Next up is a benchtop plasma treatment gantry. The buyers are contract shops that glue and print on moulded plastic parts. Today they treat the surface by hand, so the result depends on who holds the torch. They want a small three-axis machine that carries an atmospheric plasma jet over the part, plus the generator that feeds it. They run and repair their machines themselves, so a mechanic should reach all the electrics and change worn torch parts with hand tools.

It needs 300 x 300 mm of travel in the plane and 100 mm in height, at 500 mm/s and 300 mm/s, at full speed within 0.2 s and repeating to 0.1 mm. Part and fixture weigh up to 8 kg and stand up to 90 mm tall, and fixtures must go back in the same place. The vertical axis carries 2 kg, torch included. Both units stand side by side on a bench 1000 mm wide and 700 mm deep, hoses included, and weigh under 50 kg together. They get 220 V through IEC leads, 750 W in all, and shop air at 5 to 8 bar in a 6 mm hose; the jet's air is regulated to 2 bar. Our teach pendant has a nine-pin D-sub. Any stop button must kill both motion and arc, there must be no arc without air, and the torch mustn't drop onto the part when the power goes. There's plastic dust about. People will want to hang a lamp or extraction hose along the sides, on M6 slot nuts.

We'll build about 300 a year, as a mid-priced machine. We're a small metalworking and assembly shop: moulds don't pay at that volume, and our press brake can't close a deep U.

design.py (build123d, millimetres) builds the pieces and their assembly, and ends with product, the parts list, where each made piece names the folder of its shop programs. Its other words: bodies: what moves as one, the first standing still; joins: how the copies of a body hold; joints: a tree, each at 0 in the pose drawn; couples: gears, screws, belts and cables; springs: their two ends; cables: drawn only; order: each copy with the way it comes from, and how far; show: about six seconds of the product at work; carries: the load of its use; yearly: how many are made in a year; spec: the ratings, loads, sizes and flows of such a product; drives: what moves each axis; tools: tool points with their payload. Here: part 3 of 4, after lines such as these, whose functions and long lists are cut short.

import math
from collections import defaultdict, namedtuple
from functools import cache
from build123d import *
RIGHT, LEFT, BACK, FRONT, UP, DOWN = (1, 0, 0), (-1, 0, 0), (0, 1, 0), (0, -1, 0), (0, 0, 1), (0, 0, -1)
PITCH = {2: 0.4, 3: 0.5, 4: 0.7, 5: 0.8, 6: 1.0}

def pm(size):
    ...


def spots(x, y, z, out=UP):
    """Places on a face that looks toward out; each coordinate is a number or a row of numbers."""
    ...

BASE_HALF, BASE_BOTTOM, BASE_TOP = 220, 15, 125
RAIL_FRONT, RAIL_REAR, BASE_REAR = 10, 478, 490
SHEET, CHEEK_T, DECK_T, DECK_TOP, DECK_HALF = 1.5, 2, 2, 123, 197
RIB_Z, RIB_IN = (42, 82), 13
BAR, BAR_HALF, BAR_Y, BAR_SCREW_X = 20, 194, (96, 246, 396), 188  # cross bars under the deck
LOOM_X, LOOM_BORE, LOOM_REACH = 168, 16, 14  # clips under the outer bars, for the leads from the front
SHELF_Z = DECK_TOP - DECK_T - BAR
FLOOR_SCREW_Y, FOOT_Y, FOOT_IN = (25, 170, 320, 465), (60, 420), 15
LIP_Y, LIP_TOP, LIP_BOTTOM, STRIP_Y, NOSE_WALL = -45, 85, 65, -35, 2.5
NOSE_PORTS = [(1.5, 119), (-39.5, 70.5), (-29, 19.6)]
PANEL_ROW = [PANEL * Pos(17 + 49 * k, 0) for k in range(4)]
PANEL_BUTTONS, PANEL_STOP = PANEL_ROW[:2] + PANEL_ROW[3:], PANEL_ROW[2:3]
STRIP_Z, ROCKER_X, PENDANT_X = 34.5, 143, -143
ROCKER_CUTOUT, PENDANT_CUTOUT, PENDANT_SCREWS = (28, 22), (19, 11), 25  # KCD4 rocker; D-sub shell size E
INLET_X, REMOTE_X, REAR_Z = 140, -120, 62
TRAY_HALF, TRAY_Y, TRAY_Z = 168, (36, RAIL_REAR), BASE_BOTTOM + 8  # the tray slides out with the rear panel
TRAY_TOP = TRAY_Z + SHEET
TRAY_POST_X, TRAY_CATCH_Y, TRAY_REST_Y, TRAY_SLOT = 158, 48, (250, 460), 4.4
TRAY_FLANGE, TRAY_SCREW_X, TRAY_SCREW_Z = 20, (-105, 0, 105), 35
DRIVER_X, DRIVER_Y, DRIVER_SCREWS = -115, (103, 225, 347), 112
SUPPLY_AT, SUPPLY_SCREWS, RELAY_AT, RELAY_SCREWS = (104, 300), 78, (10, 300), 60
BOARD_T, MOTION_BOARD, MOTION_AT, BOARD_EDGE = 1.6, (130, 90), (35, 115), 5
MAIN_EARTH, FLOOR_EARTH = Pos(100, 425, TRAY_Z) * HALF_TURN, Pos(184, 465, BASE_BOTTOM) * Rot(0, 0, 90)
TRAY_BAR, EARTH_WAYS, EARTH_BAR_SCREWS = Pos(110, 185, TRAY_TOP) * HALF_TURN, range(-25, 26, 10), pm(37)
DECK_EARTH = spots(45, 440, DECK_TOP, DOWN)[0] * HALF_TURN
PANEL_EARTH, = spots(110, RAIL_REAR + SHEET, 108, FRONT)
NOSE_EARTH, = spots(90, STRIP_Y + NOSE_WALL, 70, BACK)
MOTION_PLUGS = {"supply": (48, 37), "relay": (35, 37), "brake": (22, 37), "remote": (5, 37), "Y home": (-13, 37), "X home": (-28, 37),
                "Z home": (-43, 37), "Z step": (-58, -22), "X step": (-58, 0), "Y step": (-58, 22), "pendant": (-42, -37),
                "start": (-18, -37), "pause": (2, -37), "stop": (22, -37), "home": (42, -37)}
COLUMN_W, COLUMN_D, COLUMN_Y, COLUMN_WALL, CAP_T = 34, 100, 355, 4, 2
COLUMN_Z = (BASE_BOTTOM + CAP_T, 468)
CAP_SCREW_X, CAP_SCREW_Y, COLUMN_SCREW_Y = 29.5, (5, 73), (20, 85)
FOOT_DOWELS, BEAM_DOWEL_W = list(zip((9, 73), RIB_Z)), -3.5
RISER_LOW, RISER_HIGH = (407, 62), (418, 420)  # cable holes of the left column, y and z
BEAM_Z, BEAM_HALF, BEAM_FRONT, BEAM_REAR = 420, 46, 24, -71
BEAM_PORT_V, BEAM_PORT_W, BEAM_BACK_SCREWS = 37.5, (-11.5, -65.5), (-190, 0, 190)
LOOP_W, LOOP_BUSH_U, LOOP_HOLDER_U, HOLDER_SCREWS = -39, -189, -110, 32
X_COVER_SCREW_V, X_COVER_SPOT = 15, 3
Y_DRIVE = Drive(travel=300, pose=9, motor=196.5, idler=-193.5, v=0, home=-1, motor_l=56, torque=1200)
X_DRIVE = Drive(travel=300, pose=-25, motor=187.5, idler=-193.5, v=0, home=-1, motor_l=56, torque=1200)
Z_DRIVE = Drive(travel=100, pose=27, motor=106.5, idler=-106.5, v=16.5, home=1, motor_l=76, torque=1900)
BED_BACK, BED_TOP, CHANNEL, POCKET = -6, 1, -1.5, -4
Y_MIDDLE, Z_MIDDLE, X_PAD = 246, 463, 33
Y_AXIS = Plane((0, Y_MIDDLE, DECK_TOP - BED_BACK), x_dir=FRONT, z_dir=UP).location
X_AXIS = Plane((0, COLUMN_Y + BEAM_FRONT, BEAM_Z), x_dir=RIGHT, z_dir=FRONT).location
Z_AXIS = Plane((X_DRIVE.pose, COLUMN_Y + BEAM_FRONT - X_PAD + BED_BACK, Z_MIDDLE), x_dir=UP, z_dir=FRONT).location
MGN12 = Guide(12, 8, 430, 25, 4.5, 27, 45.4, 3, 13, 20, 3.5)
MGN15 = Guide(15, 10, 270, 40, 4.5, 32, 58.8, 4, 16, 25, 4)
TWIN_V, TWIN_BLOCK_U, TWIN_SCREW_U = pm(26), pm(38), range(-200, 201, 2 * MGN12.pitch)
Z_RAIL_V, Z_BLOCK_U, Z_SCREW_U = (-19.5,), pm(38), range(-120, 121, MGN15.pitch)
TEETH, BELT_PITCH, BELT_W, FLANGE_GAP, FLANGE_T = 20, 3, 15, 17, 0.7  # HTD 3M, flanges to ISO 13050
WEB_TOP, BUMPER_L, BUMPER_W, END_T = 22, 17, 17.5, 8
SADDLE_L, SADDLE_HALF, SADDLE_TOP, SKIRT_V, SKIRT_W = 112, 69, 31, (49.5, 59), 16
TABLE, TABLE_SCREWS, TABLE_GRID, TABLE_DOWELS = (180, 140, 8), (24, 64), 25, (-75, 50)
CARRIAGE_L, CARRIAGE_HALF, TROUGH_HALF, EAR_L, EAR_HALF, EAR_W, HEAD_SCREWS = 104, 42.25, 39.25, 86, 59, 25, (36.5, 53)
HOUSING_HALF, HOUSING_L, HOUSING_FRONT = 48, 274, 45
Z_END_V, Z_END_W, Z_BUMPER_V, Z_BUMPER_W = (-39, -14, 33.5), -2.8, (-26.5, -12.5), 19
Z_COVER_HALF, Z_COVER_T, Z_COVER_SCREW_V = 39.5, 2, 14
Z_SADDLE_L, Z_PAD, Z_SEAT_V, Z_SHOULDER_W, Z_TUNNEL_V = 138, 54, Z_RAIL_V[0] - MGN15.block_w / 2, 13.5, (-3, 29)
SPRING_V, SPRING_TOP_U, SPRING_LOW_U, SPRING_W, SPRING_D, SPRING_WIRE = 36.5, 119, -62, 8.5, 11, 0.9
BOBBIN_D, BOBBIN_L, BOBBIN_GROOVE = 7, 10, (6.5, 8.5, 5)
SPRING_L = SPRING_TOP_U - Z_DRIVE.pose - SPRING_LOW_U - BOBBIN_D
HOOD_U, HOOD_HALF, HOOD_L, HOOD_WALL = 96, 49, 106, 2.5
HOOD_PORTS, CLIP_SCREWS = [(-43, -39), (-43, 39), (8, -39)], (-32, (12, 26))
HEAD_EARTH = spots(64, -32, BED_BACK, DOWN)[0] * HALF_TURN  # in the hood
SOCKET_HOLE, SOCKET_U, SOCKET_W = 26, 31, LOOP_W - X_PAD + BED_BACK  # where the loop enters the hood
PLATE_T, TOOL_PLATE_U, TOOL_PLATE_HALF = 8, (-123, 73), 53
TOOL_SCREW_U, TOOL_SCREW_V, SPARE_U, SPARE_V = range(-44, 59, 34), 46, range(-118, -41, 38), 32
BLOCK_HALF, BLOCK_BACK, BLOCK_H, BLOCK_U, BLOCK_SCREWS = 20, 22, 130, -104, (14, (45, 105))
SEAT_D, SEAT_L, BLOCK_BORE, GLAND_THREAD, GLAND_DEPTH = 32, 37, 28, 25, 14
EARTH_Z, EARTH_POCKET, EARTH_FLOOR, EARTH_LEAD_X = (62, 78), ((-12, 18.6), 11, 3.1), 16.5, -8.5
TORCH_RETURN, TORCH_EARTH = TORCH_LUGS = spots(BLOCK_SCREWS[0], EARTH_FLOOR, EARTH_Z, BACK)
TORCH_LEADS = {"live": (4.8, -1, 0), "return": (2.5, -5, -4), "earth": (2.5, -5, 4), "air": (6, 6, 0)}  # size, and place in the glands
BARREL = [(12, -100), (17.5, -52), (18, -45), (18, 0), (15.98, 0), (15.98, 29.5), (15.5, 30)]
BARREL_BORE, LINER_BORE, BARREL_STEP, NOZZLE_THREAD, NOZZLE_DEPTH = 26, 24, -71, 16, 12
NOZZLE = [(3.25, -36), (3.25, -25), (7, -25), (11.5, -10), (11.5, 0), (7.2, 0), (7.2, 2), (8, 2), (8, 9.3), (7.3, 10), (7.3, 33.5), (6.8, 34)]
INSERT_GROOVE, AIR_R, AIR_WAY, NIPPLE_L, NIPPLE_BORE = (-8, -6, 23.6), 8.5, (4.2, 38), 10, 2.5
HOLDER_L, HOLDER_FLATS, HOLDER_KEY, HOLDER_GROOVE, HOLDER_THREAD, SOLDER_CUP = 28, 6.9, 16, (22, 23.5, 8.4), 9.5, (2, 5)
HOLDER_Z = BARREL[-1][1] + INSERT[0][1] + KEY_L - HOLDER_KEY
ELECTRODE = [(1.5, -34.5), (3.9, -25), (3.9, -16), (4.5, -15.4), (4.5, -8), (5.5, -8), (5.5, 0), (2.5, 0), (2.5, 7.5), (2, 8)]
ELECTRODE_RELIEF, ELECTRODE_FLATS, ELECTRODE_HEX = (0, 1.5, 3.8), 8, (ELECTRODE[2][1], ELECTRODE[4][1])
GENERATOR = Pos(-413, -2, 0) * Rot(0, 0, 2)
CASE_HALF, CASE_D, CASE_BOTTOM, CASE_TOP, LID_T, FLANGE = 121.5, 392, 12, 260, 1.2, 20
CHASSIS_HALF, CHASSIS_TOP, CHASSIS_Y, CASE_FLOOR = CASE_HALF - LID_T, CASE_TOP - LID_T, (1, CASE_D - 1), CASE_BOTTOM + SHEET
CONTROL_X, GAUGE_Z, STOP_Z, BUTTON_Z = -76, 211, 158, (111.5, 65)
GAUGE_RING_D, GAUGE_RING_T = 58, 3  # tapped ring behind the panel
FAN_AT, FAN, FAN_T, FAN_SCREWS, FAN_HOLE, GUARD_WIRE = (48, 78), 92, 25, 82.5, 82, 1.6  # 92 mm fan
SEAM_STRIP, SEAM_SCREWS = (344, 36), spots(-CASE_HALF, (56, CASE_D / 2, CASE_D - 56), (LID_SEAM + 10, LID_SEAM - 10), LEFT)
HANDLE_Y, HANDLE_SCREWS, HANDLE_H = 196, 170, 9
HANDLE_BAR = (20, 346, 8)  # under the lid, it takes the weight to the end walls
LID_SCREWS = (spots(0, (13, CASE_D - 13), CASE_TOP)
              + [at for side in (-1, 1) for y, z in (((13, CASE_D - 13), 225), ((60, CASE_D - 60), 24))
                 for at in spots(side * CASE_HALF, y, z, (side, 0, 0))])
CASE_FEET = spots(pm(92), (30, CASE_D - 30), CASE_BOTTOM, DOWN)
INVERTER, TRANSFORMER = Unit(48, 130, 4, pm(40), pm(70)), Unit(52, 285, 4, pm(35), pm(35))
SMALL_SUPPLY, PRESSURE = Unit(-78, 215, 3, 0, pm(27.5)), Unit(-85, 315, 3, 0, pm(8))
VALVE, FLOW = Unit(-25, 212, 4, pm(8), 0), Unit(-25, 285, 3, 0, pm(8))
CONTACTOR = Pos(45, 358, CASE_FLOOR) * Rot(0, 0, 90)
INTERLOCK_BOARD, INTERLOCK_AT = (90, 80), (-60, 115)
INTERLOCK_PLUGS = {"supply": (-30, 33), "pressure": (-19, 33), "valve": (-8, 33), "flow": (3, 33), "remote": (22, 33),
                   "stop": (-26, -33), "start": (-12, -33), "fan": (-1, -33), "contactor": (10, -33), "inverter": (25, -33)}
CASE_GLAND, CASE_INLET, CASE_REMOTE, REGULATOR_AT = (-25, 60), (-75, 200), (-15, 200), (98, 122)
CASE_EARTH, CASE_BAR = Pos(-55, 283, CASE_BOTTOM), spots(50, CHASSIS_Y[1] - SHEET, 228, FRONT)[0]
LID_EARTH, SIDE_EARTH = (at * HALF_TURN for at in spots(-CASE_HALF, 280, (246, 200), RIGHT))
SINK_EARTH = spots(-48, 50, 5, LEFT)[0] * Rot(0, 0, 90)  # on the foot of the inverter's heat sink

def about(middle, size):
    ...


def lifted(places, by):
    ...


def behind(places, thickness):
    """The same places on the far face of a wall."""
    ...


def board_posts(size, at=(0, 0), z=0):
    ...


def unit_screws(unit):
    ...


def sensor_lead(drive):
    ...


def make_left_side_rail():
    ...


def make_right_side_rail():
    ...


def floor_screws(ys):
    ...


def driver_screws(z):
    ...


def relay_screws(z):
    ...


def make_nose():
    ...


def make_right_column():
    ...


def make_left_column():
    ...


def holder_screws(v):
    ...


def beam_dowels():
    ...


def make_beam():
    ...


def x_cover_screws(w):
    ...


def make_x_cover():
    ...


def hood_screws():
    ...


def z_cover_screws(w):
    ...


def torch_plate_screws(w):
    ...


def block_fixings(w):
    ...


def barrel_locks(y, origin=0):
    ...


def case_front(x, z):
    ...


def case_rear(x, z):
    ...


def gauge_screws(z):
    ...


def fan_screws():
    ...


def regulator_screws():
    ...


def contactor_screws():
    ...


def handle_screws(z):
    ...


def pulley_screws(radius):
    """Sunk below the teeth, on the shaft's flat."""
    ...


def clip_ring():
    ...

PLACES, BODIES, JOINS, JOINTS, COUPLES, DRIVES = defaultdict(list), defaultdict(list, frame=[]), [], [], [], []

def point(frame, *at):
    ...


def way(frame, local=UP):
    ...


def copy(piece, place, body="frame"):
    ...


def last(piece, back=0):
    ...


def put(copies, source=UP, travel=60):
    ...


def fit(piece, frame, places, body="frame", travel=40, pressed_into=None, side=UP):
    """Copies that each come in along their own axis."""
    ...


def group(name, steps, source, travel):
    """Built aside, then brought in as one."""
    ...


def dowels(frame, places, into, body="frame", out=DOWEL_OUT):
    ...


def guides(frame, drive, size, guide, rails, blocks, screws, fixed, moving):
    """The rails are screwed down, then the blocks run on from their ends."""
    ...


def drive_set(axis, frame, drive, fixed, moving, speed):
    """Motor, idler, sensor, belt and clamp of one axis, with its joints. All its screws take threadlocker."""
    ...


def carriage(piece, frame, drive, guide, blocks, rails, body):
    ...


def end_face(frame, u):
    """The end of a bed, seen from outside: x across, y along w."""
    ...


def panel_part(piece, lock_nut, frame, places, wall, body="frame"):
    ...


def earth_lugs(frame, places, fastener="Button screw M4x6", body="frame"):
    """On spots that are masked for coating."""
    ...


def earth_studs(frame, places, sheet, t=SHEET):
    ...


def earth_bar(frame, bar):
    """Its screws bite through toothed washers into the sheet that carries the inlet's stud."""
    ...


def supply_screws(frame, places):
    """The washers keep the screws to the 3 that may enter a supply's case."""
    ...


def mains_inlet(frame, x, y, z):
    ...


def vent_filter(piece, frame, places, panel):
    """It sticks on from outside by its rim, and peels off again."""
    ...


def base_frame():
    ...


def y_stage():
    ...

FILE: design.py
def bridge():
    beam = put(copy("Beam", X_AXIS)) + dowels(X_AXIS, beam_dowels(), "Beam-1") + drive_set("X", X_AXIS, X_DRIVE, "frame", "head", 500)
    beam += guides(X_AXIS, X_DRIVE, 12, MGN12, TWIN_V, TWIN_BLOCK_U, TWIN_SCREW_U, "frame", "head")
    beam += carriage("X carriage", X_AXIS, X_DRIVE, MGN12, TWIN_BLOCK_U, TWIN_V, "head")
    beam += fit("Cable bush", X_AXIS, spots(LOOP_BUSH_U, BEAM_HALF, LOOP_W, BACK), pressed_into="Beam-1")
    beam += put(copy("Loop holder", Pos(*point(X_AXIS, LOOP_HOLDER_U, BEAM_HALF, LOOP_W))))
    beam += fit("Cap screw M3x6", X_AXIS, holder_screws(BEAM_HALF + 3))
    steps = []
    for side, piece, rail in ((-1, "Left column", "Left side rail"), (1, "Right column", "Right side rail")):
        outward, inward, wall = (side, 0, 0), (-side, 0, 0), side * (BASE_HALF + COLUMN_WALL)
        post = put(copy(piece, Pos(side * BASE_HALF, COLUMN_Y)))
        post += fit("Bumper", X_AXIS, spots(side * BASE_HALF, TWIN_V, BUMPER_W, inward))
        for z, end in zip(COLUMN_Z, (-1, 1)):
            post += put(copy("Column cap", Pos(side * BASE_HALF, COLUMN_Y, z + end * CAP_T / 2) * Rot(0, 90 - 90 * side, 0)), (0, 0, end))
            post += fit("Button screw M3x8", Pos(0, COLUMN_Y),
                        spots(side * (BASE_HALF + CAP_SCREW_X), CAP_SCREW_Y, z + end * CAP_T, (0, 0, end)))
        steps += dowels(Pos(0, COLUMN_Y), [at for y, z in FOOT_DOWELS for at in spots(side * BASE_HALF, y, z, outward)], last(rail))
        steps += group(piece, post, outward, 60)
        steps += fit("Cap screw M6x16", Pos(0, COLUMN_Y), spots(wall, COLUMN_SCREW_Y, RIB_Z, outward), travel=60)
        if side < 0:
            steps += group("X stage", beam, RIGHT, 60)
        steps += fit("Cap screw M6x16", X_AXIS, spots(wall, pm(BEAM_PORT_V), BEAM_PORT_W, outward), travel=60)
    steps += fit("Cap screw M4x16", X_AXIS, spots(-BASE_HALF - COLUMN_WALL, 0, BELT_W / 2, LEFT), travel=60)
    steps += fit("Cable bush", Pos(), spots(5 - BASE_HALF, *RISER_LOW, RIGHT), pressed_into="Left side rail-1")
    steps += fit("Cable bush", Pos(), spots(-BASE_HALF, *RISER_HIGH, RIGHT), pressed_into="Left column-1")
    steps += put(copy("Beam back", X_AXIS * Pos(0, 0, BEAM_REAR - SHEET)), BACK)
    steps += fit("Button screw M3x8", X_AXIS, spots(BEAM_BACK_SCREWS, pm(BEAM_PORT_V), BEAM_REAR - SHEET, DOWN))
    steps += put(copy("X cover", X_AXIS * Pos(0, 0, BEAM_FRONT)), FRONT)
    return steps + fit("Button screw M3x8", X_AXIS, x_cover_screws(BEAM_FRONT + X_COVER_SPOT))

def z_stage():
    """The head is built and tried on the bench, and goes onto the X carriage whole."""
    steps = put(copy("Z housing", Z_AXIS, "head")) + earth_lugs(Z_AXIS, [HEAD_EARTH], body="head")
    steps += drive_set("Z", Z_AXIS, Z_DRIVE, "head", "slide", 300)
    hood = put(copy("Hood", HOOD_AT, "head"))
    hood += fit("Loop socket", Z_AXIS, spots(HOOD_U + SOCKET_U, -HOUSING_HALF, SOCKET_W, FRONT), "head", pressed_into="Hood-1")
    steps += group("hood", hood, BACK, 110) + fit("Sunk screw M3x12", Z_AXIS, hood_screws(), "head", 70)
    steps += group("hood lid", put(copy("Hood lid", LID_AT, "head"))
                   + fit("Clinch nut M3", LID_AT, spots(*CLIP_SCREWS, SHEET), "head", pressed_into="Hood lid-1"), BACK, 60)
    steps += fit("Button screw M3x8", LID_AT, behind([Pos(*at) for at in HOOD_PORTS], 0), "head")
    steps += put(copy("Conduit clip", CLIP_AT, "head"), BACK)
    steps += fit("Cap screw M3x6", LID_AT, spots(*CLIP_SCREWS, -3, DOWN), "head")
    steps += guides(Z_AXIS, Z_DRIVE, 15, MGN15, Z_RAIL_V, Z_BLOCK_U, Z_SCREW_U, "head", "slide")
    post = spots(SPRING_TOP_U, SPRING_V, BED_TOP)
    steps += fit("Spring post", Z_AXIS, post, "head", 60) + fit("Cap screw M3x16", Z_AXIS, lifted(post, BOBBIN_L), "head", 60)
    steps += put(copy("Z spring", Pos(*SPRING_ENDS[0]), "head"), FRONT)
    steps += carriage("Z saddle", Z_AXIS, Z_DRIVE, MGN15, Z_BLOCK_U, Z_RAIL_V, "slide")
    for side, piece in ((-1, "Z bottom plate"), (1, "Z top plate")):
        end = end_face(Z_AXIS, side * HOUSING_L / 2)
        bumpers = spots([side * v for v in Z_BUMPER_V], Z_BUMPER_W, 0, DOWN)
        steps += group(piece, put(copy(piece, end, "head")) + fit("Bumper", end, bumpers, "head"), way(end), 40)
        steps += fit("Button screw M3x14", end, spots([side * v for v in Z_END_V], Z_END_W, END_T), "head")
    steps += fit("Button screw M4x25", Z_AXIS, spots(-HOUSING_L / 2 - END_T, Z_DRIVE.v, BELT_W / 2, LEFT), "head")
    steps += put(copy("Z cover", Z_AXIS * Pos(0, 0, HOUSING_FRONT), "head"), FRONT)
    steps += fit("Button screw M3x8", Z_AXIS, z_cover_screws(HOUSING_FRONT + Z_COVER_T), "head")
    steps += put(copy("Tool plate", TOOL_AT, "slide"), FRONT)
    steps += fit("Cap screw M4x10", TOOL_AT, spots(TOOL_SCREW_U, pm(TOOL_SCREW_V), PLATE_T - 4.5), "slide")
    ears = spots(about(X_DRIVE.pose, 2 * HEAD_SCREWS[0]), pm(HEAD_SCREWS[1]), EAR_W, DOWN)
    return group("Z stage", steps, FRONT, 200) + fit("Cap screw M5x16", X_AXIS, ears, "head", 120)


def torch():
    def on_axis(piece, z):
        return copy(piece, TORCH * Pos(0, 0, z), "slide")

    top, plate = BARREL[-1][1], TOOL_AT * Pos(0, 0, PLATE_T)
    holder = put(on_axis("Electrode holder", HOLDER_Z)) + put(on_axis("Holder seal", HOLDER_Z + sum(HOLDER_GROOVE[:2]) / 2))
    core = put(on_axis("Torch insert", top)) + put(on_axis("Insert seal", top + sum(INSERT_GROOVE[:2]) / 2), DOWN, 80)
    core += group("holder", holder, UP, 90) + put(on_axis("Electrode", HOLDER_Z), DOWN)
    core += fit("Air nipple", TORCH, spots(AIR_R, 0, SEAT_L), "slide")
    steps = put(on_axis("Barrel", 0)) + put(on_axis("Ceramic liner", BARREL_STEP), UP, 110) + group("insert", core, UP, 110)
    steps += put(on_axis("Nozzle", BARREL[0][1]), DOWN) + put(on_axis("Torch block", 0))
    steps += fit("Sunk screw M4x12", TORCH, barrel_locks(BLOCK_BACK), "slide")
    steps += earth_lugs(TORCH, TORCH_LUGS, body="slide") + put(on_axis("Torch gland", BLOCK_H))
    steps += put(copy("Torch plate", plate, "slide"), BACK) + fit("Sunk screw M4x16", plate, block_fixings(0), "slide")
    return group("torch", steps, FRONT, 60) + fit("Cap screw M3x12", plate, torch_plate_screws(PLATE_T - 3), "slide", 70)


def nose():
    steps = []
    for side, piece in ((-1, "Left cheek"), (1, "Right cheek")):
        steps += put(copy(piece, Pos(side * BASE_HALF, 0)), FRONT)
    steps += fit("Cap screw M4x10", Pos(), spots(pm(BASE_HALF - RIB_IN), RAIL_FRONT - CHEEK_T, RIB_Z, FRONT))
    panel = put(copy("Nose", Pos())) + earth_lugs(Pos(), [NOSE_EARTH])
    panel += panel_part("Metal button", "Panel nut M19", Pos(), PANEL_BUTTONS, NOSE_WALL)
    panel += panel_part("Robot stop button", "Panel nut M16", Pos(), PANEL_STOP, NOSE_WALL)
    switch, socket = spots((ROCKER_X, PENDANT_X), STRIP_Y, STRIP_Z, FRONT)
    panel += put([copy("Rocker housing", switch), copy("Rocker", switch)], FRONT) + put(copy("Pendant socket", socket), BACK)
    panel += fit("Jack screw", socket, spots(pm(PENDANT_SCREWS / 2), 0, 0))
    JOINS.append(["Rocker housing-1", "Nose-1", "snap"])
    steps += group("nose", panel, FRONT, 80)
    return steps + fit("Button screw M3x8", Pos(), [at for side in (-1, 1) for y, z in NOSE_PORTS
                                                    for at in spots(side * BASE_HALF, y, z, (side, 0, 0))])


def floor():
    steps = put(copy("Floor", Pos(0, 0, BASE_BOTTOM))) + earth_studs(Pos(), [FLOOR_EARTH], "Floor-1")
    steps += vent_filter("Floor filter", Pos(), spots(0, 10, BASE_BOTTOM, DOWN), "Floor-1")
    for piece, ys, side in (("Tray catch", TRAY_CATCH_Y, UP), ("Tray standoff", TRAY_REST_Y, DOWN)):
        steps += fit(piece, Pos(), spots(pm(TRAY_POST_X), ys, BASE_BOTTOM), pressed_into="Floor-1", side=side)
    steps = group("floor", steps, DOWN, 40) + fit("Button screw M4x8", Pos(), floor_screws(FLOOR_SCREW_Y))
    return steps + fit("Robot foot", Pos(), floor_screws(FOOT_Y))


def drawer():
    """Tray and rear panel with all the electrics. It is plugged up behind the robot, slides in, and is held by four screws."""
    face = RAIL_REAR + SHEET
    rear = put(copy("Rear panel", Pos(0, RAIL_REAR))) + mains_inlet(Pos(), INLET_X, face, REAR_Z)
    rear += panel_part("Remote connector", "Panel nut M16", Pos(), spots(REMOTE_X, face, REAR_Z, BACK), SHEET)
    rear += earth_studs(Pos(), [PANEL_EARTH], "Rear panel-1")
    rear += vent_filter("Rear filter", Pos(), spots(0, face, 75, BACK), "Rear panel-1")
    flange = spots(TRAY_SCREW_X, RAIL_REAR, TRAY_SCREW_Z, BACK)
    tray = put(copy("Tray", Pos(0, 0, TRAY_Z)))
    tray += fit("Board standoff", Pos(), board_posts(MOTION_BOARD, MOTION_AT, TRAY_Z), pressed_into="Tray-1", side=DOWN)
    for piece, places in (("Clinch nut M3", driver_screws(TRAY_TOP)), ("Clinch nut M4", relay_screws(TRAY_TOP) + flange)):
        tray += fit(piece, Pos(), behind(places, SHEET), pressed_into="Tray-1")
    tray += earth_studs(Pos(), [MAIN_EARTH], "Tray-1") + earth_bar(Pos(), TRAY_BAR)
    tray += put(copy("Robot supply", Pos(*SUPPLY_AT, TRAY_TOP)))
    tray += supply_screws(Pos(), spots(SUPPLY_AT[0], about(SUPPLY_AT[1], SUPPLY_SCREWS), TRAY_Z, DOWN))
    tray += fit("Stepper driver", Pos(), spots(DRIVER_X, DRIVER_Y, TRAY_TOP)) + fit("Cap screw M3x6", Pos(), driver_screws(TRAY_TOP + 3))
    tray += put(copy("Stop relay", Pos(*RELAY_AT, TRAY_TOP))) + fit("Button screw M4x6", Pos(), relay_screws(TRAY_TOP + 2))
    tray += put(copy("Motion board", Pos(*MOTION_AT, TRAY_Z + 8)))
    tray += fit("Cap screw M3x6", Pos(), board_posts(MOTION_BOARD, MOTION_AT, TRAY_Z + 8 + BOARD_T))
    tray += group("rear panel", rear, BACK, 60) + fit("Button screw M4x6", Pos(), lifted(flange, SHEET))
    return group("drawer", tray, BACK, RAIL_REAR) + fit("Cap screw M4x10", Pos(), spots(pm(BASE_HALF - RIB_IN), face, RIB_Z, BACK))


def generator():
    case, chassis = GENERATOR, "Generator chassis-1"
    front, rear = way(case, FRONT), way(case, BACK)
    steps = put(copy("Generator chassis", case))
    for at in behind(LID_SCREWS, LID_T + SHEET) + behind(CASE_FEET, SHEET):
        inward = [0, CASE_D / 2 - at.position.Y, 0]
        steps += [{"put": [copy("Clinch nut M4", case * at)], "path": [[20 * v for v in way(case * at)], inward, [0, 0, CASE_TOP]]}]
        JOINS.append([last("Clinch nut M4"), chassis, "press"])
    steps += fit("Board standoff", case, board_posts(INTERLOCK_BOARD, INTERLOCK_AT, CASE_BOTTOM), pressed_into=chassis, side=DOWN)
    steps += fit("Clinch nut M4", case, behind(contactor_screws(), SHEET), pressed_into=chassis)
    steps += earth_studs(case, [CASE_EARTH], chassis) + earth_bar(case, CASE_BAR) + fit("Generator foot", case, CASE_FEET)
    # Front panel
    gauge, fan = case * case_front(CONTROL_X, GAUGE_Z)[0], case_front(*FAN_AT)
    steps += put([copy("Gauge " + part, gauge) for part in ("case", "bezel", "dial", "needle", "glass")], front)
    JOINS.extend([["Gauge bezel-1", "Gauge case-1", "crimp"], ["Gauge dial-1", "Gauge case-1", "glue"],
                  ["Gauge needle-1", "Gauge case-1", "press"]])
    steps += put(copy("Gauge ring", gauge * Pos(0, 0, -SHEET - GAUGE_RING_T)), rear) + fit("Button screw M3x8", gauge, gauge_screws(2))
    steps += panel_part("Generator stop button", "Panel nut M16", case, case_front(CONTROL_X, STOP_Z), SHEET)
    for piece, z in zip(("Metal button", "Power button"), BUTTON_Z):
        steps += panel_part(piece, "Panel nut M19", case, case_front(CONTROL_X, z), SHEET)
    steps += fit("Fan", case, behind(fan, SHEET)) + fit("Fan filter", case, fan) + fit("Fan guard", case, fan)
    steps += fit("Button screw M4x35", case, lifted(fan_screws(), GUARD_WIRE)) + fit("Nylon nut M4", case, behind(fan_screws(), SHEET + FAN_T))
    # Rear panel
    steps += mains_inlet(case, CASE_INLET[0], CHASSIS_Y[1], CASE_INLET[1])
    steps += vent_filter("Case filter", case, case_rear(-25, 135), chassis)
    steps += panel_part("Remote connector", "Panel nut M16", case, case_rear(*CASE_REMOTE), SHEET)
    steps += panel_part("Torch gland", "Lock nut M25", case, case_rear(*CASE_GLAND), SHEET)
    steps += put(copy("Air regulator", case * Pos(REGULATOR_AT[0], CHASSIS_Y[1], REGULATOR_AT[1])), rear)
    steps += fit("Button screw M4x8", case, behind(regulator_screws(), SHEET))
    # Floor
    inverter = put([copy(piece, case * SINK_AT) for piece in ("Inverter heat sink", "Inverter")]) + earth_lugs(case * SINK_AT, [SINK_EARTH])
    steps += group("inverter", inverter, UP, CASE_TOP) + fit("Button screw M4x8", case, unit_screws(INVERTER))
    for piece, unit in (("Transformer", TRANSFORMER), ("Generator supply", SMALL_SUPPLY), ("Air valve", VALVE),
                        ("Pressure switch", PRESSURE), ("Flow switch", FLOW)):
        steps += put(copy(piece, case * Pos(unit.x, unit.y, CASE_FLOOR)), UP, CASE_TOP)
        steps += supply_screws(case, unit_screws(unit)) if unit.screw == 3 else fit("Button screw M4x8", case, unit_screws(unit))
    steps += [{"put": [copy("Stop relay", case * CONTACTOR)], "path": [[0, 0, 140], [0, -100, 0], [0, 0, 140]]}]
    steps += fit("Button screw M4x6", case, lifted(contactor_screws(), 2))
    steps += put(copy("Interlock board", case * Pos(*INTERLOCK_AT, CASE_BOTTOM + 8)), UP, CASE_TOP)
    steps += fit("Cap screw M3x6", case, board_posts(INTERLOCK_BOARD, INTERLOCK_AT, CASE_BOTTOM + 8 + BOARD_T))
    # Lid
    lid = put(copy("Generator lid", case))
    lid += earth_studs(case, [LID_EARTH], "Generator lid-1", LID_T)
    middle = case * Pos(0, HANDLE_Y, CASE_TOP)
    lid += put(copy("Handle bar", middle * Pos(0, 0, -LID_T - HANDLE_BAR[2] / 2)), DOWN)
    lid += put([copy("Handle strap", middle), *[copy("Handle end", middle * Rot(0, 0, turn) * Pos(0, -HANDLE_SCREWS / 2)) for turn in (0, 180)]])
    lid += fit("Cap screw M4x16", case, handle_screws(CASE_TOP + HANDLE_H))
    strip = put(copy("Seam strip", case)) + fit("Clinch nut M4", case, behind(SEAM_SCREWS, LID_T + SHEET), pressed_into="Seam strip-1")
    lid += group("seam strip", strip, way(case, RIGHT), 40) + fit("Button screw M4x6", case, SEAM_SCREWS[::2])
    side = put(copy("Generator side", case)) + earth_studs(case, [SIDE_EARTH], "Generator side-1", LID_T)
    steps += group("lid", lid, UP, CASE_TOP) + group("side", side, way(case, LEFT), 60)
    steps += fit("Button screw M4x6", case, LID_SCREWS + SEAM_SCREWS[1::2])
    return group("generator", steps, LEFT, 100)


HOOD_AT = Z_AXIS * Pos(HOOD_U, 0, BED_BACK)
LID_AT = HOOD_AT * Pos(0, 0, -HOOD_L - SHEET)
CLIP_AT = LID_AT * Pos(CLIP_SCREWS[0], 0)
SINK_AT = Pos(INVERTER.x, INVERTER.y, CASE_FLOOR)
TOOL_AT = Z_AXIS * Pos(Z_DRIVE.pose, 0, Z_PAD)
TORCH = Pos(*point(TOOL_AT, BLOCK_U, 0, 2 * PLATE_T + BLOCK_BACK))
SPRING_ENDS = [point(Z_AXIS, SPRING_TOP_U - BOBBIN_D / 2 - run, SPRING_V, SPRING_W) for run in (SPRING_L, 0)]
TABLE_TOP = point(Y_AXIS, Y_DRIVE.pose, 0, SADDLE_TOP + TABLE[2])
NOZZLE_TIP = point(TORCH, 0, 0, BARREL[0][1] + NOZZLE[0][1])
ORDER = base_frame() + y_stage() + bridge() + z_stage() + torch() + floor() + nose() + drawer() + generator()
ORDER += put(copy("Workpiece", Pos(*TABLE_TOP), "table"), FRONT, 200)
JOINS.append(["Workpiece-1", "Table-1", "rests"])  # at full acceleration it needs the customer's fixture


def straight_runs(d, path, body="frame", frame=Pos()):
    """Stations along straight runs whose corners are rounded to a little over three diameters."""
    points = [Vector(point(frame, *p)) for p in path]
    legs = [b - a for a, b in zip(points, points[1:])]
    marks = [(points[0], legs[0])]
    for k, (corner, a, b) in enumerate(zip(points[1:], legs, legs[1:])):
        room = min(a.length * (0.95 if k == 0 else 0.48), b.length * (0.95 if k == len(legs) - 2 else 0.48))
        cut = min(3.3 * d * math.tan(math.radians(a.get_angle(b)) / 2), room)
        marks += [(corner - a.normalized() * cut, a), (corner + b.normalized() * cut, b)]
    return [[body, [round(v, 2) for v in p], list(leg.normalized())] for p, leg in marks + [(points[-1], legs[-1])]]


def cable(d, colour, stations):
    return {"d": d, "finish": f"{colour} rubber", "through": stations}


def wire(d, colour, *path, frame=Pos()):
    return cable(d, colour, straight_runs(d, path, frame=frame))


def hop(d, colour, start, height, *rest, frame=Pos()):
    """Straight up from a terminal, level through corners (x, y), and straight down to the other terminal."""
    return wire(d, colour, start, *[(*p[:2], height) for p in (start, *rest)], rest[-1], frame=frame)


def beside(stations, offset):
    return [[body, list(Vector(at) + Vector(offset)), heading] for body, at, heading in stations]


def motion_plug(name):
    return (MOTION_AT[0] + MOTION_PLUGS[name][0], MOTION_AT[1] + MOTION_PLUGS[name][1], TRAY_Z + 8 + BOARD_T)


def interlock_plug(name, pin=0):
    return (INTERLOCK_AT[0] + INTERLOCK_PLUGS[name][0] + pin, INTERLOCK_AT[1] + INTERLOCK_PLUGS[name][1], CASE_BOTTOM + 8 + BOARD_T)


def above(at, height):
    return (*at[:2], height)


def from_plug(at, height):
    return [at, above(at, height)]


def lug_tail(at, t=SHEET):
    """The mouth of an earth lug, and a point straight out from it."""
    return [point(at, -reach, 0, t + 2.6) for reach in (16, 30)]


def bar_way(bar, k):
    """Under screw k of an earth bar, and a point straight out from it."""
    return [point(bar, EARTH_WAYS[k], -reach, 4) for reach in (0, 18)]


def tray_way(k, height):
    inside, outside = bar_way(TRAY_BAR, k)
    return [inside, outside, above(outside, height)]


def loom(side, k, lane, to, start=BAR_Y[0] - 30):
    """Way k back through the clips of one side, then forward along a lane: the slack that lets the drawer come 400 out."""
    x = side * LOOM_X + 5 * math.cos(k * math.pi / 3)
    z = SHELF_Z - SHEET - LOOM_BORE / 2 + 5 * math.sin(k * math.pi / 3)
    turn = BAR_Y[-1] + 26 + 2 * k
    return [(x, start, z), (x, turn, z), (lane, turn, z), (lane, to, z)]


def bond(start, *way_points, end, frame=Pos()):
    return wire(2.5, "green", *start, *way_points, *end[::-1], frame=frame)


def riser(dy, dz):
    """From the base up the left column into the beam's rear room, at an offset in the two grommets."""
    (y0, z0), (y1, z1), x = RISER_LOW, RISER_HIGH, -BASE_HALF - 22 + dz
    return [(-150, y0 + dy, z0 + dz), (x, y0 + dy, z0 + dz), (x, y1 + dy, z1 + dz)]


def to_head(d, start, dy, dz, end, colour="black"):
    """A lead for Z: up the riser, out through the top of the beam, through the loop and into the hood."""
    y, x = RISER_HIGH[0] + dy, LOOP_BUSH_U - dz - 1.5
    fixed = straight_runs(d, start + riser(dy, dz) + [(x, y, RISER_HIGH[1] + dz), (x, y, LOOP_LOW + dz), (-124, y, LOOP_LOW + dz)])
    moving = straight_runs(d, [(HOUSING_HALF, y, LOOP_HIGH + dz), (end[0][0], y, LOOP_HIGH + dz), *end], "head", Pos(HEAD_X, 0))
    return cable(d, colour, fixed + beside(LOOP[:-1], (0, dy, dz)) + moving)


def to_torch(lead, colour, start, turn, *end):
    """A lead from inside the torch, through the conduit, into the generator, where it first bends at turn."""
    d, dx, dy = TORCH_LEADS[lead]
    head = straight_runs(d, [*start, (dx, dy, BLOCK_H - 22), (dx, dy, BLOCK_H + 13)], "slide", TORCH)
    x, z = CASE_GLAND[0] + dx, CASE_GLAND[1] - dy
    tail = straight_runs(d, [(x, CASE_D + 30, z), (x, turn, z), *end], frame=GENERATOR)
    return cable(d, colour, head + beside(CONDUIT[1:-2], (dx, dy, 0)) + tail)


def from_torch_lug(lug, *on):
    """Along the lug's pocket, through its lead hole, and on up the block's bore."""
    z = lug.position.Z
    return [lug_tail(lug, 0)[0], (EARTH_LEAD_X, EARTH_FLOOR + 2.6, z), (EARTH_LEAD_X, on[0][1], z), *on]


HEAD_X, LOOP_Y, LOOP_LOW, LOOP_HIGH = X_DRIVE.pose, RISER_HIGH[0], BEAM_Z + BEAM_HALF + 12, Z_MIDDLE + HOOD_U + SOCKET_U
# The loop leans to the rear, and is long enough for its half turn at the right end of X
LOOP = [["frame", [LOOP_HOLDER_U - 6, LOOP_Y, LOOP_LOW], RIGHT], ["frame", [-70, LOOP_Y, LOOP_LOW], RIGHT],
        ["head", [96, 448, LOOP_LOW], (1, 0.35, 0)], ["head", [159, 486, 526], UP], ["head", [106, 457, 579], (-1, -0.75, 0.4)],
        ["head", [HEAD_X + 72, LOOP_Y, LOOP_HIGH], LEFT], ["head", [HEAD_X + 38, LOOP_Y, LOOP_HIGH], LEFT]]
# From gland to clip the torch's conduit is 520 long, and swings out behind the hood. At the bottom of Z it needs 472 to pass clear
# of top plate and hood in bends of three diameters
CONDUIT = [["slide", point(TORCH, 0, 0, BLOCK_H + 13), UP], ["slide", point(TORCH, 0, 0, BLOCK_H + 36), UP],
           ["head", [8, 338, 654], (0.25, 0.9, 0.3)], ["head", [32, 438, 668], (0.17, 1, -0.06)],
           ["head", [20, 530, 631], (-0.56, 0.58, -0.6)], ["head", [-40, 541, 585], (-0.72, -0.28, -0.64)],
           ["head", point(CLIP_AT * clip_ring(), 0, 0, 0), way(CLIP_AT * clip_ring(), DOWN)], ["head", [-70, 484, 400], (0, 0.1, -1)],
           ["frame", [-154, 512, 180], (-0.56, 0.1, -0.82)], ["frame", [-272, 530, 66], (-0.8, 0.15, -0.58)],
           ["frame", [-370, 530, 26], (-1, -0.25, -0.1)],
           *[["frame", point(GENERATOR, CASE_GLAND[0], CHASSIS_Y[1] + out, CASE_GLAND[1]), way(GENERATOR, FRONT)] for out in (36, 13)]]
HEAD_LUG = Pos(-HEAD_X, 0) * Z_AXIS * HEAD_EARTH
(Z_DRIVER, X_DRIVER, Y_DRIVER), PLUG_X, PLUG_Z = DRIVER_Y, DRIVER_X + 48, TRAY_TOP + 19
TERMINAL_Y, TERMINAL_Z, TAB_Z = SUPPLY_AT[1] - 73, TRAY_TOP + 16, TRAY_TOP + 47

# Rails. Robot: 220 V 0.8 A from the fused inlet through the rocker to the supply; 24 V 6.5 A from the supply to the motion
# board and, through both poles of the stop relay, to the drivers; 5 V 0.5 A from the board's converter to logic and sensors.
# Generator: 220 V 2.6 A from its inlet through the power button to the small supply and, through both poles of a second stop relay,
# to the inverter; 24 V 1.1 A from the small supply to the interlock board; 10 kV 25 kHz from the transformer to the electrode, and
# back by a return lead of its own.
# X, Y and Z motors (2.8 A): one DM542 (4.2 A) each, by four-core cable; step, direction and enable from the board's step plugs.
# Z brake: the board's brake plug, fed behind both stop buttons and cut when the rail falls under 20 V.
# Home sensors: the board's home plugs, by three-core cable.
# Each stop button has two poles. The first poles lie in series with the robot's stop relay, the second poles with all that starts
# the generator. The eight-core remote cable carries both loops, "plasma on" to the generator and "arc lit" back to the robot.
# Fan, valve, pressure switch, flow switch, start button and stop relay: their plugs on the interlock board, by two cores each;
# the inverter's enable input and arc monitor by four.
# Earth, one wire to each lug or screw: each inlet to its own stud, on the sheet that carries an earth bar. Robot's bar: supply, rear
# panel, floor, deck, nose and head. Generator's bar: torch block, supply, heat sink, lid, side and transformer.
# Air: regulator at 2 bar, pressure switch set to 1.5 bar with the gauge teed in, valve, flow switch whose needle is set to 33 l/min
# and which opens under 25, swirl holes, nozzle.
# On each board only leads of one kind share a plug: the others differ by series (JST VH, XH, PH) or by their number of ways.
CABLES = [
    cable(26, "black", CONDUIT),
    cable(21, "black", LOOP),
    # Robot: mains and earth
    *[wire(2.5, colour, (x, -15, 40), (x, 8, 40), *loom(1, k, x - 22, 240), (x - 22, 240, 68), (x - 22, 390, 68), (x, 420, 68), (x, 441.5, 68))
      for x, k, colour in ((147, 1, "brown"), (137, 2, "blue"))],
    *[wire(2.5, colour, (x, -15, 30), (x, 12, 30), *loom(1, k, x, TERMINAL_Y), (x, TERMINAL_Y, TERMINAL_Z))
      for x, k, colour in ((146, 0, "brown"), (136, 5, "blue"))],
    bond([(140, 441.5, 52), (140, 425, 52)], (70, 425, 52), end=lug_tail(MAIN_EARTH)),
    bond(tray_way(1, 58), end=from_plug((126, TERMINAL_Y, TERMINAL_Z), 58)),
    bond(tray_way(0, 50), (160, 203, 50), (184, 400, 50), end=lug_tail(FLOOR_EARTH)),
    bond(tray_way(4, 64), (80, 400, 64), end=lug_tail(PANEL_EARTH)),
    bond(tray_way(2, 76), (90, 430, 76), end=lug_tail(DECK_EARTH, DECK_T)),
    bond(lug_tail(NOSE_EARTH, 0), (60, -22, 48), (100, 20, 48), *loom(1, 4, 105, 240), end=tray_way(3, 87)),
    # Robot: 24 V
    hop(2.8, "red", (66, TERMINAL_Y, TERMINAL_Z), 84, (18, 300, TAB_Z)),
    hop(2.8, "black", (96, TERMINAL_Y, TERMINAL_Z), 90, (2, 300, TAB_Z)),
    hop(4, "grey", (76, TERMINAL_Y, TERMINAL_Z), 62, motion_plug("supply")),
    hop(3, "grey", motion_plug("relay"), 82, (18, 282, TAB_Z)),
    *[wire(2.5, colour, (x, 318, TAB_Z), (x, 318, z), (lane, 318, z), (lane, y + dy, z), (lane, y + dy, PLUG_Z), (PLUG_X, y + dy, PLUG_Z))
      for x, colour, z, dy in ((18, "red", 86, 14), (2, "black", 82, 19)) for y, lane in zip(DRIVER_Y, (-50, -54, -58))],
    # Robot: step signals, panel, pendant and remote
    *[wire(4, "grey", *from_plug(motion_plug(name), z), (lane, y - 33, z), (lane, y - 33, PLUG_Z), (PLUG_X, y - 33, PLUG_Z))
      for name, y, lane, z in (("Z step", Z_DRIVER, -46, 72), ("X step", X_DRIVER, -46, 72), ("Y step", Y_DRIVER, -30, 76))],
    *[wire(d, "grey", point(at, 0, 0, -tail), point(at, 0, 0, -reach), (-LOOM_X, *point(at, 0, 0, -reach)[1:]), *loom(-1, k, lane, 200),
           (motion_plug(name)[0], 110, 60), *from_plug(motion_plug(name), 60)[::-1])
      for at, (name, d, tail, reach, k, lane) in zip(PANEL_ROW, (("start", 3, 30, 43, 1, -140), ("pause", 3, 30, 47, 2, -135),
                                                                 ("stop", 4, 34, 51, 3, -130), ("home", 3, 30, 55, 4, -125)))],
    wire(4, "grey", (PENDANT_X, STRIP_Y + 14, STRIP_Z), (PENDANT_X, 5, STRIP_Z), *loom(-1, 5, -120, 200), (-7, 104, 56),
         *from_plug(motion_plug("pendant"), 56)[::-1]),
    wire(5, "grey", *from_plug(motion_plug("remote"), 92), (40, 360, 92), (REMOTE_X, 375, 78), (REMOTE_X, 425, 78), (REMOTE_X, 450, REAR_Z),
         (REMOTE_X, 467.5, REAR_Z)),
    wire(6, "black", (REMOTE_X, 513.5, REAR_Z), (REMOTE_X, 560, REAR_Z), (-215, 566, 90), (-300, 566, 28), (-380, 560, 5),
         point(GENERATOR, CASE_REMOTE[0], 470, CASE_REMOTE[1]), point(GENERATOR, CASE_REMOTE[0], CHASSIS_Y[1] + 34, CASE_REMOTE[1])),
    # Y motor and sensor
    wire(5, "black", (0, 83.7, 74), (0, 125, 74), (-160, 190, 80), *loom(-1, 0, -110, 180, start=340), (-40, 180, 91.5),
         (-40, Y_DRIVER + 35, 91.5), (-40, Y_DRIVER + 35, PLUG_Z), (PLUG_X, Y_DRIVER + 35, PLUG_Z)),
    hop(3, "grey", motion_plug("Y home"), 96, (-14, 260), (-14, 385), point(Y_AXIS, *sensor_lead(Y_DRIVE), CHANNEL)),
    # X motor and sensor
    wire(5, "black", (PLUG_X, X_DRIVER + 35, PLUG_Z), (-38, X_DRIVER + 35, PLUG_Z), (-38, 205, 70), (-105, 205, 70), (-105, 404, 70),
         *riser(3, -3), (80, 421, 417), (125, 434, BEAM_Z), (153.3, 434, BEAM_Z)),
    wire(3, "grey", *from_plug(motion_plug("X home"), 66), (-125, 180, 66), (-125, 407, 66), *riser(0, 4), (-165, 418, 424.5),
         point(X_AXIS, *sensor_lead(X_DRIVE), CHANNEL)),
    # Z motor, brake and sensor, and the head's earth
    to_head(5, [(PLUG_X, Z_DRIVER + 35, PLUG_Z), (-42, Z_DRIVER + 35, PLUG_Z), (-42, 168, 72), (-113, 190, 72), (-113, 400, 70)], -3, -3,
            [(14, 415, 518), (-Z_DRIVE.v, 415, 518), (-Z_DRIVE.v, 415, 535.3)]),
    to_head(3, [*from_plug(motion_plug("brake"), 82), (-120, 200, 80), (-120, 411, 66)], 4.2, 2.5, [(21, 436, 569.5), (9.5, 436, 569.5)]),
    to_head(3, [*from_plug(motion_plug("Z home"), 62), (-130, 172, 64), (-130, 403, 66)], -4.2, 2.5,
            [(22, 410, 530), (22, 370, 530), (-21, 370, 530), (-21, 341.5, 530)]),
    to_head(2.5, [*tray_way(5, 78), (-135, 214, 76), (-135, 407, 63)], 0, 0.5, [(19, 375, 590), *lug_tail(HEAD_LUG, 0)[::-1]], "green"),
    # Torch: live lead, its return, protective earth and air tube
    to_torch("live", "red", [(0, 0, HOLDER_Z + HOLDER_L), (0, 0, 60)], 355, (-26, 355, 165), (32, 305, 165), (32, 305, 133.5)),
    to_torch("return", "black", from_torch_lug(TORCH_RETURN, (-7, -4, 92)), 336, (-30, 336, 135), (75, 336, 135), (75, 315, 135),
             (75, 315, 108.5)),
    to_torch("earth", "green", from_torch_lug(TORCH_EARTH, (-6, 2, 96)), 372, (-36, 372, 170), *bar_way(CASE_BAR, 0)[::-1]),
    to_torch("air", "blue", [(AIR_R, 0, SEAT_L + 11), (AIR_R, 0, 65)], 372, (FLOW.x, 330, 31.5), (FLOW.x, FLOW.y + 28, 31.5)),
    # Generator: air
    wire(6, "blue", (98, 375, 122), (98, 354, 122), (-43, 364, 90), (-43, 364, 31.5), (PRESSURE.x, 364, 31.5),
         (PRESSURE.x, PRESSURE.y + 26, 31.5), frame=GENERATOR),
    wire(6, "blue", (PRESSURE.x, PRESSURE.y + 26, 49.5), (PRESSURE.x, 363, 49.5), (-100, 363, 150), (-100, 200, GAUGE_Z),
         (CONTROL_X, 100, GAUGE_Z), (CONTROL_X, 43, GAUGE_Z), frame=GENERATOR),
    wire(6, "blue", (PRESSURE.x, PRESSURE.y - 26, 49.5), (PRESSURE.x, 268, 49.5), (-58, 215, 88), (VALVE.x, 160, 88), (VALVE.x, 160, 31.5),
         (VALVE.x, VALVE.y - 31, 31.5), frame=GENERATOR),
    wire(6, "blue", (VALVE.x, VALVE.y + 31, 31.5), (FLOW.x, FLOW.y - 28, 31.5), frame=GENERATOR),
    # Generator: mains
    wire(2.5, "brown", (-82, 353, 205), (-82, 320, 205), (-108, 290, 160), (-108, 65, 120), (-80, 55, 68), (-80, 31, 68), frame=GENERATOR),
    wire(2.5, "brown", (-72, 31, 68), (-72, 60, 68), (-12, 70, 115), (-12, 350, 80), (45, 350, 80), (45, 350, 60.5), frame=GENERATOR),
    wire(2.5, "brown", (-74, 31, 62), (-74, 60, 62), (-97, 183, 62), (-97, 183, 29.5), frame=GENERATOR),
    wire(2.5, "blue", (-68, 353, 205), (-68, 330, 205), (45, 366, 185), (45, 366, 60.5), frame=GENERATOR),
    wire(2.5, "blue", (-68, 353, 201), (-68, 320, 201), (-88, 183, 90), (-88, 183, 29.5), frame=GENERATOR),

    *[hop(2.5, colour, (27, y, 60.5), z, (-4, y, z), (8, end, 95.5), frame=GENERATOR)
      for colour, y, z, end in (("brown", 350, 150, 110), ("blue", 366, 145, 122))],
    *[hop(3, "black", (x, 206, 95.5), 134, (x, 251, 118.5), frame=GENERATOR) for x in (40, 56)],
    # Generator: earth
    bond([(-75, 353, 190), (-75, 330, 190)], (-104, 283, 140), (-104, 283, 16.1), end=lug_tail(CASE_EARTH)[:1], frame=GENERATOR),
    bond(from_plug((-79, 183, 29.5), 175), end=bar_way(CASE_BAR, 1), frame=GENERATOR),
    bond(lug_tail(SINK_AT * SINK_EARTH, 0), (-8, 180, 180), end=bar_way(CASE_BAR, 2), frame=GENERATOR),
    bond(lug_tail(LID_EARTH, LID_T), (-60, 300, 235), (55, 340, 200), end=bar_way(CASE_BAR, 3), frame=GENERATOR),
    bond(lug_tail(SIDE_EARTH, LID_T), (-60, 290, 222), (65, 340, 195), end=bar_way(CASE_BAR, 4), frame=GENERATOR),
    bond(from_plug((85, 295, 108.5), 190), end=bar_way(CASE_BAR, 5), frame=GENERATOR),
    # Generator: 24 V and controls
    hop(3.5, "grey", (-64, 183, 29.5), 52, interlock_plug("supply"), frame=GENERATOR),
    hop(3, "grey", interlock_plug("valve"), 98, (VALVE.x, VALVE.y, CASE_FLOOR + 60), frame=GENERATOR),
    hop(3, "grey", interlock_plug("pressure"), 104, (PRESSURE.x, PRESSURE.y, CASE_FLOOR + 76), frame=GENERATOR),
    hop(3, "grey", interlock_plug("flow"), 70, (-46, 240), (FLOW.x, FLOW.y - 9, CASE_FLOOR + 36), frame=GENERATOR),
    hop(3, "grey", interlock_plug("contactor"), 126, (-16, 340), (63, 350, 60.5), frame=GENERATOR),
    hop(4, "grey", interlock_plug("inverter"), 110, (8, 148, 95.5), frame=GENERATOR),
    wire(5, "grey", *from_plug(interlock_plug("remote"), 200), (-15, 340, 200), (-15, 379, 200), frame=GENERATOR),
    wire(4, "grey", *from_plug(interlock_plug("stop"), STOP_Z), (CONTROL_X, 52, STOP_Z), (CONTROL_X, 35, STOP_Z), frame=GENERATOR),
    wire(3, "grey", *from_plug(interlock_plug("start"), BUTTON_Z[0]), (CONTROL_X, 50, BUTTON_Z[0]), (CONTROL_X, 31, BUTTON_Z[0]), frame=GENERATOR),
    *[wire(1.5, colour, *from_plug(interlock_plug("fan", pin), z), (-30, 20, z), (FAN_AT[0] - FAN / 2, 20, z), frame=GENERATOR)
      for colour, pin, z in (("red", -1.25, 56), ("black", 1.25, 47))],
]


def made(material, finish, *names):
    return {name: {"folder": name.lower().replace(" ", "_"), "material": material, "finish": finish} for name in names}


def bought(name, finish, material, grams, threads=None):
    return {"bought": name, "finish": finish, "material": material, "grams": grams, **({"threads": threads} if threads else {})}


def thread(d, pitch, start, end, male=True):
    return [{"male": male, "d": d, "pitch": pitch, "from": [0, 0, start], "to": [0, 0, end]}]


def tapped(places, d, depth):
    return [{"male": False, "d": d, "pitch": PITCH[d], "from": point(at, 0, 0, 0), "to": point(at, 0, 0, -depth)} for at in places]


def unit_threads(unit):
    return tapped(spots(unit.xs, unit.ys, 0, DOWN), unit.screw, 2 * unit.screw)


def block_threads(guide):
    return tapped(spots(pm(guide.screws / 2), pm(guide.screws / 2), guide.top), 3, guide.tapped)


SILVER, GREY, WHITE, BLACK = "#b4b9bf anodised aluminium", "#8f9599 paint", "#e6e8e7 paint", "black plastic"
STANDARDS = {"Cap": "ISO4762", "Button": "ISO7380", "Sunk": "ISO10642", "Set": "ISO4026"}
STEPPER = "NEMA 23 stepper motor 57x56, 1.2 N m, 24 V 2.8 A"
BRAKED = "NEMA 23 stepper motor 57x76, 1.9 N m, 24 V 2.8 A, with 24 V power-off brake 1 N m"
IDLER = "toothed idler pulley HTD 3M, 20 teeth, for 15 belt, flanged, on two ball bearings, bore 5"
GUIDE_12, GUIDE_15 = "linear guide MGN12H, rail 430 with two blocks", "linear guide MGN15H, rail 270 with two blocks"
ROCKER, GAUGE = "rocker switch KCD4, two poles, 250 V 16 A", "pressure gauge 40 mm, 0 to 10 bar, front flange, 6 mm push-in"
HANDLE = "strap handle 194 with steel core and end caps"
INVERTER_UNIT = "inverter module 220 V 500 W 25 kHz on heat sink, with thermal cut-out and arc-current monitor"
PIECES = {
    **made("aluminium 6063-T6", SILVER, "Left side rail", "Right side rail", "Nose", "Left column", "Right column", "Beam", "X cover",
           "Y bed", "Y cover", "Z housing", "Z saddle", "Hood"),
    **made("aluminium 6061-T6", "aluminium", "Cross bar", "X carriage", "Y saddle", "Y end plate", "Y rear plate", "Table", "Idler fork",
           "Belt clamp", "Z top plate", "Z bottom plate", "Tool plate", "Torch plate", "Handle bar"),
    **made("aluminium 6061-T6", "#4c4a4b anodised aluminium", "Torch block"),
    **made("aluminium 5052-H32", SILVER, "Left cheek", "Right cheek", "Column cap", "Z cover", "Beam back"),
    **made("steel DC01", GREY, "Deck", "Rear panel", "Hood lid"),
    **made("steel DC01", "zinc steel", "Floor", "Tray", "Clamp plate", "Home flag", "Gauge ring", "Seam strip"),
    **made("steel DC01", WHITE, "Generator chassis", "Generator lid", "Generator side"),
    **made("stainless steel 303", "stainless steel", "Barrel", "Nozzle", "Spring post", "Idler pin"),
    **made("PTFE", "white plastic", "Torch insert"),
    **made("brass C360", "brass", "Electrode holder"),
    **made("copper", "copper", "Electrode"),
    **made("spring steel", "steel", "Z spring"),
    **made("FR4", "green plastic", "Motion board", "Interlock board"),
    **{name: {"bought": f"{STANDARDS[name.split()[0]]} {name.split()[2]}", "finish": "stainless steel"}
       for name in PLACES if " screw M" in name},
    "Nut M4": {"bought": "ISO4032 M4"},
    "Nylon nut M3": {"bought": "ISO10511 M3"},
    "Nylon nut M4": {"bought": "ISO10511 M4"},
    "Washer M3": {"bought": "ISO7089 M3"},
    "Clinch nut M3": {"bought": "CLINCH M3"},
    "Clinch nut M4": {"bought": "CLINCH M4"},
    "Board standoff": {"bought": "STANDOFF M3x8"},
    "Tray standoff": {"bought": "STANDOFF M4x8"},
    "Earth stud": {"bought": "STUD M4x12"},
    "Dowel": {"bought": "ISO2338 4x12"},
    "Insert seal": {"bought": "ORING 23x1.5", "material": "rubber FKM"},
    "Holder seal": {"bought": "ORING 8x1", "material": "rubber FKM"},
    "Tray catch": bought("self-clinching keyhole standoff, 8 high, for 1.5 sheet", "stainless steel", "stainless steel", 3),
    "Earth bar": bought("earth terminal bar, 6 ways, tapped M4", "brass", "brass", 65, tapped(spots(EARTH_BAR_SCREWS, 0, 0, DOWN), 4, 10)),
    "Loom clip": bought("cable P-clip 16", BLACK, "PA6", 2),
    "Toothed washer": bought("toothed lock washer DIN 6798 A4.3", "zinc steel", "steel", 0.1),
    "Earth lug": bought("ring terminal M4 for one 1.5 mm2 wire", "tin", "copper", 1),
    "Panel nut M16": bought("panel nut M16 x 1", "chrome", "brass", 3, thread(16, 1, 0, 3, False)),
    "Panel nut M19": bought("panel nut M19 x 1", "chrome", "brass", 3, thread(19, 1, 0, 3, False)),
    "Lock nut M25": bought("gland lock nut M25 x 1.5", "chrome", "brass", 9, thread(25, 1.5, 0, 4, False)),
    "Ceramic liner": bought("ground alumina tube 23.8 x 20 x 70", "white plastic", "ceramic", 35),
    "Air nipple": bought("PVDF hose nipple M5 for 6 x 4 tube", "white plastic", "PVDF", 1, thread(5, 0.8, 0, -NIPPLE_L)),
    "Robot foot": bought("rubber foot 28 x 15 with M6 stud", "black rubber", "rubber", 15, thread(6, 1, 0, -10)),
    "Generator foot": bought("rubber foot 24 x 12 with M4 stud", "black rubber", "rubber", 8, thread(4, 0.7, 0, -6)),
    "Bumper": bought("polyurethane bumper 8 x 17, 95 Shore A, with M3 stud", "black rubber", "rubber", 1, thread(3, 0.5, 0, -4)),
    "Cable bush": bought("push-in cable grommet 20", "black rubber", "rubber", 1),
    "Guide rail 12": bought(GUIDE_12, "steel", "steel", 280),
    "Guide block 12": bought(GUIDE_12, "steel", "steel", 54, block_threads(MGN12)),
    "Guide rail 15": bought(GUIDE_15, "steel", "steel", 286),
    "Guide block 15": bought(GUIDE_15, "steel", "steel", 92, block_threads(MGN15)),
    "Motor": bought(STEPPER, "black paint", "steel", 690),
    "Motor shaft": bought(STEPPER, "steel", "steel", 29),
    "Brake motor": bought(BRAKED, "black paint", "steel", 1350),
    "Brake motor shaft": bought(BRAKED, "steel", "steel", 29),
    "Pulley": bought("timing pulley HTD 3M, 20 teeth, for 15 belt, flanged, bore 8", "aluminium", "aluminium", 10,
                     tapped(pulley_screws(8), 4, 4.5)),
    "Idler": bought(IDLER, "aluminium", "aluminium", 11),
    "Idler hub": bought(IDLER, "steel", "steel", 4),
    "X belt": bought("endless timing belt HTD 822-3M, 15 wide, glass cords", "black rubber", "rubber", 30),
    "Y belt": bought("endless timing belt HTD 840-3M, 15 wide, glass cords", "black rubber", "rubber", 31),
    "Z belt": bought("endless timing belt HTD 486-3M, 15 wide, glass cords", "black rubber", "rubber", 18),
    "Home sensor": bought("slotted optical sensor, 6 mm gap, 5 to 24 V, NPN", BLACK, "PBT", 3),
    "Stepper driver": bought("stepper driver DM542, 20 to 50 V, 4.2 A", "black paint", "aluminium", 280),
    "Robot supply": bought("power supply LRS-150-24, 220 V to 24 V 6.5 A", "aluminium", "aluminium", 480,
                           tapped(spots(0, pm(SUPPLY_SCREWS / 2), 0, DOWN), 3, 5.5)),
    "Generator supply": bought("power supply RS-25-24, 220 V to 24 V 1.1 A", "aluminium", "aluminium", 200, unit_threads(SMALL_SUPPLY)),
    "Stop relay": bought("flange relay G7L-2A, coil 24 V, contacts 25 A", BLACK, "PBT", 90),
    "Mains inlet": bought("IEC C14 inlet with fuse and filter, 250 V 6 A", BLACK, "PA6", 60),
    "Rocker housing": bought(ROCKER, BLACK, "PA6", 12),
    "Rocker": bought(ROCKER, "#c01414 plastic", "PC", 2),
    "Pendant socket": bought("D-sub 9 socket for the teach pendant", "#3f7fa8 plastic", "PBT", 7,
                             tapped(spots(pm(PENDANT_SCREWS / 2), 0, -NOSE_WALL), 3, 4)),
    "Jack screw": bought("D-sub jack screw M3", "chrome", "brass", 1, thread(3, 0.5, 0, -6.5)),
    "Metal button": bought("momentary metal push button switch 19 mm, 250 V 5 A", "chrome", "stainless steel", 20, thread(19, 1, 0, -16)),
    "Power button": bought("latching metal push button switch 19 mm, 250 V 10 A", "chrome", "stainless steel", 20, thread(19, 1, 0, -16)),
    "Robot stop button": bought("emergency stop switch 16 mm, head 30, 2 NC, 250 V 5 A", "#c8102e plastic", "PC", 18, thread(16, 1, 0, -14)),
    "Generator stop button": bought("emergency stop switch 16 mm, head 22, 2 NC, 250 V 5 A", "#6e0f20 plastic", "aluminium", 24,
                                    thread(16, 1, 0, -14)),
    "Remote connector": bought("GX16 connector, 8 poles, socket with plug", "chrome", "zinc", 28, thread(16, 1, 0, -8)),
    "Torch gland": bought("conduit gland M25 x 1.5 with strain-relief insert for four leads, nickel-plated", "#59625f steel", "brass", 75,
                          thread(GLAND_THREAD, 1.5, 0, -9)),
    "Loop socket": bought("push-in conduit grommet for 21.2 conduit", "black rubber", "rubber", 5),
    "Loop holder": bought("conduit end clamp for 21.2 conduit", BLACK, "PA6", 14),
    "Conduit clip": bought("stand-off conduit clip 26 with swivel ring", "light grey plastic", "PA6", 7),
    "Gauge case": bought(GAUGE, "black paint", "steel", 60),
    "Gauge bezel": bought(GAUGE, "chrome", "steel", 6),
    "Gauge dial": bought(GAUGE, "#c4d2ee paint", "aluminium", 2),
    "Gauge needle": bought(GAUGE, "#16284a paint", "aluminium", 0.2),
    "Gauge glass": bought(GAUGE, "clear", "glass", 2),
    "Fan": bought("fan 92 x 25, 24 V 3 W", BLACK, "PBT", 95),
    "Fan guard": bought("wire fan guard 92", "chrome", "steel", 22),
    "Fan filter": bought("flame-retardant filter mat, disc 88 x 3.2", BLACK, "PA6", 1),
    "Case filter": bought("flame-retardant filter mat 146 x 82 x 3.2, self-adhesive rim", BLACK, "PA6", 2),
    "Floor filter": bought("flame-retardant filter mat 256 x 48 x 3.2, self-adhesive rim", BLACK, "PA6", 2),
    "Rear filter": bought("flame-retardant filter mat 184 x 62 x 3.2, self-adhesive rim", BLACK, "PA6", 2),
    "Handle strap": bought(HANDLE, "#2c2f30 plastic", "steel", 50),
    "Handle end": bought(HANDLE, "chrome", "zinc", 20),
    "Inverter heat sink": bought(INVERTER_UNIT, "aluminium", "aluminium", 900, unit_threads(INVERTER) + tapped([SINK_EARTH], 4, 8)),
    "Inverter": bought(INVERTER_UNIT, "green plastic", "FR4", 420),
    "Transformer": bought("potted ferrite transformer 10 kV 500 W 25 kHz", BLACK, "epoxy", 2000, unit_threads(TRANSFORMER)),
    "Air valve": bought("solenoid valve 2V025, 24 V 3 W, with 6 mm push-in fittings", "aluminium", "aluminium", 130, unit_threads(VALVE)),
    "Pressure switch": bought("pressure switch 0.5 to 5 bar, 24 V, on a three-port block", "brass", "brass", 120, unit_threads(PRESSURE)),
    "Flow switch": bought("air flow switch 5 to 50 l/min, 24 V, with needle throttle and 6 mm push-in fittings", "aluminium", "aluminium", 70,
                          unit_threads(FLOW)),
    "Air regulator": bought("panel filter regulator, 0.5 to 8.5 bar, with 6 mm push-in fittings", BLACK, "aluminium", 230,
                            tapped(spots(0, 0, pm(14), FRONT), 4, 8)),
    "Workpiece": {**bought("customer's moulded shell", "#e6e2c8 plastic", "PP", 45), "prop": True},
}
PIECES["Barrel"]["threads"] = thread(NOZZLE_THREAD, 1, BARREL[0][1], BARREL[0][1] + NOZZLE_DEPTH, False)
PIECES["Nozzle"]["threads"] = thread(NOZZLE_THREAD, 1, 2, 10)
PIECES["Electrode holder"]["threads"] = thread(5, 0.8, 0, HOLDER_THREAD, False)
PIECES["Electrode"]["threads"] = thread(5, 0.8, ELECTRODE_RELIEF[1], ELECTRODE[-1][1])

if __name__ == "__main__":
    assembly = Compound(children=[
        PLACES["Left side rail"][0] * make_left_side_rail(),  # Left side rail-1
        PLACES["Right side rail"][0] * make_right_side_rail(),  # Right side rail-1
        PLACES["Nose"][0] * make_nose(),  # Nose-1
        PLACES["Left column"][0] * make_left_column(),  # Left column-1
        PLACES["Right column"][0] * make_right_column(),  # Right column-1
        PLACES["Beam"][0] * make_beam(),  # Beam-1
        PLACES["X cover"][0] * make_x_cover(),  # X cover-1
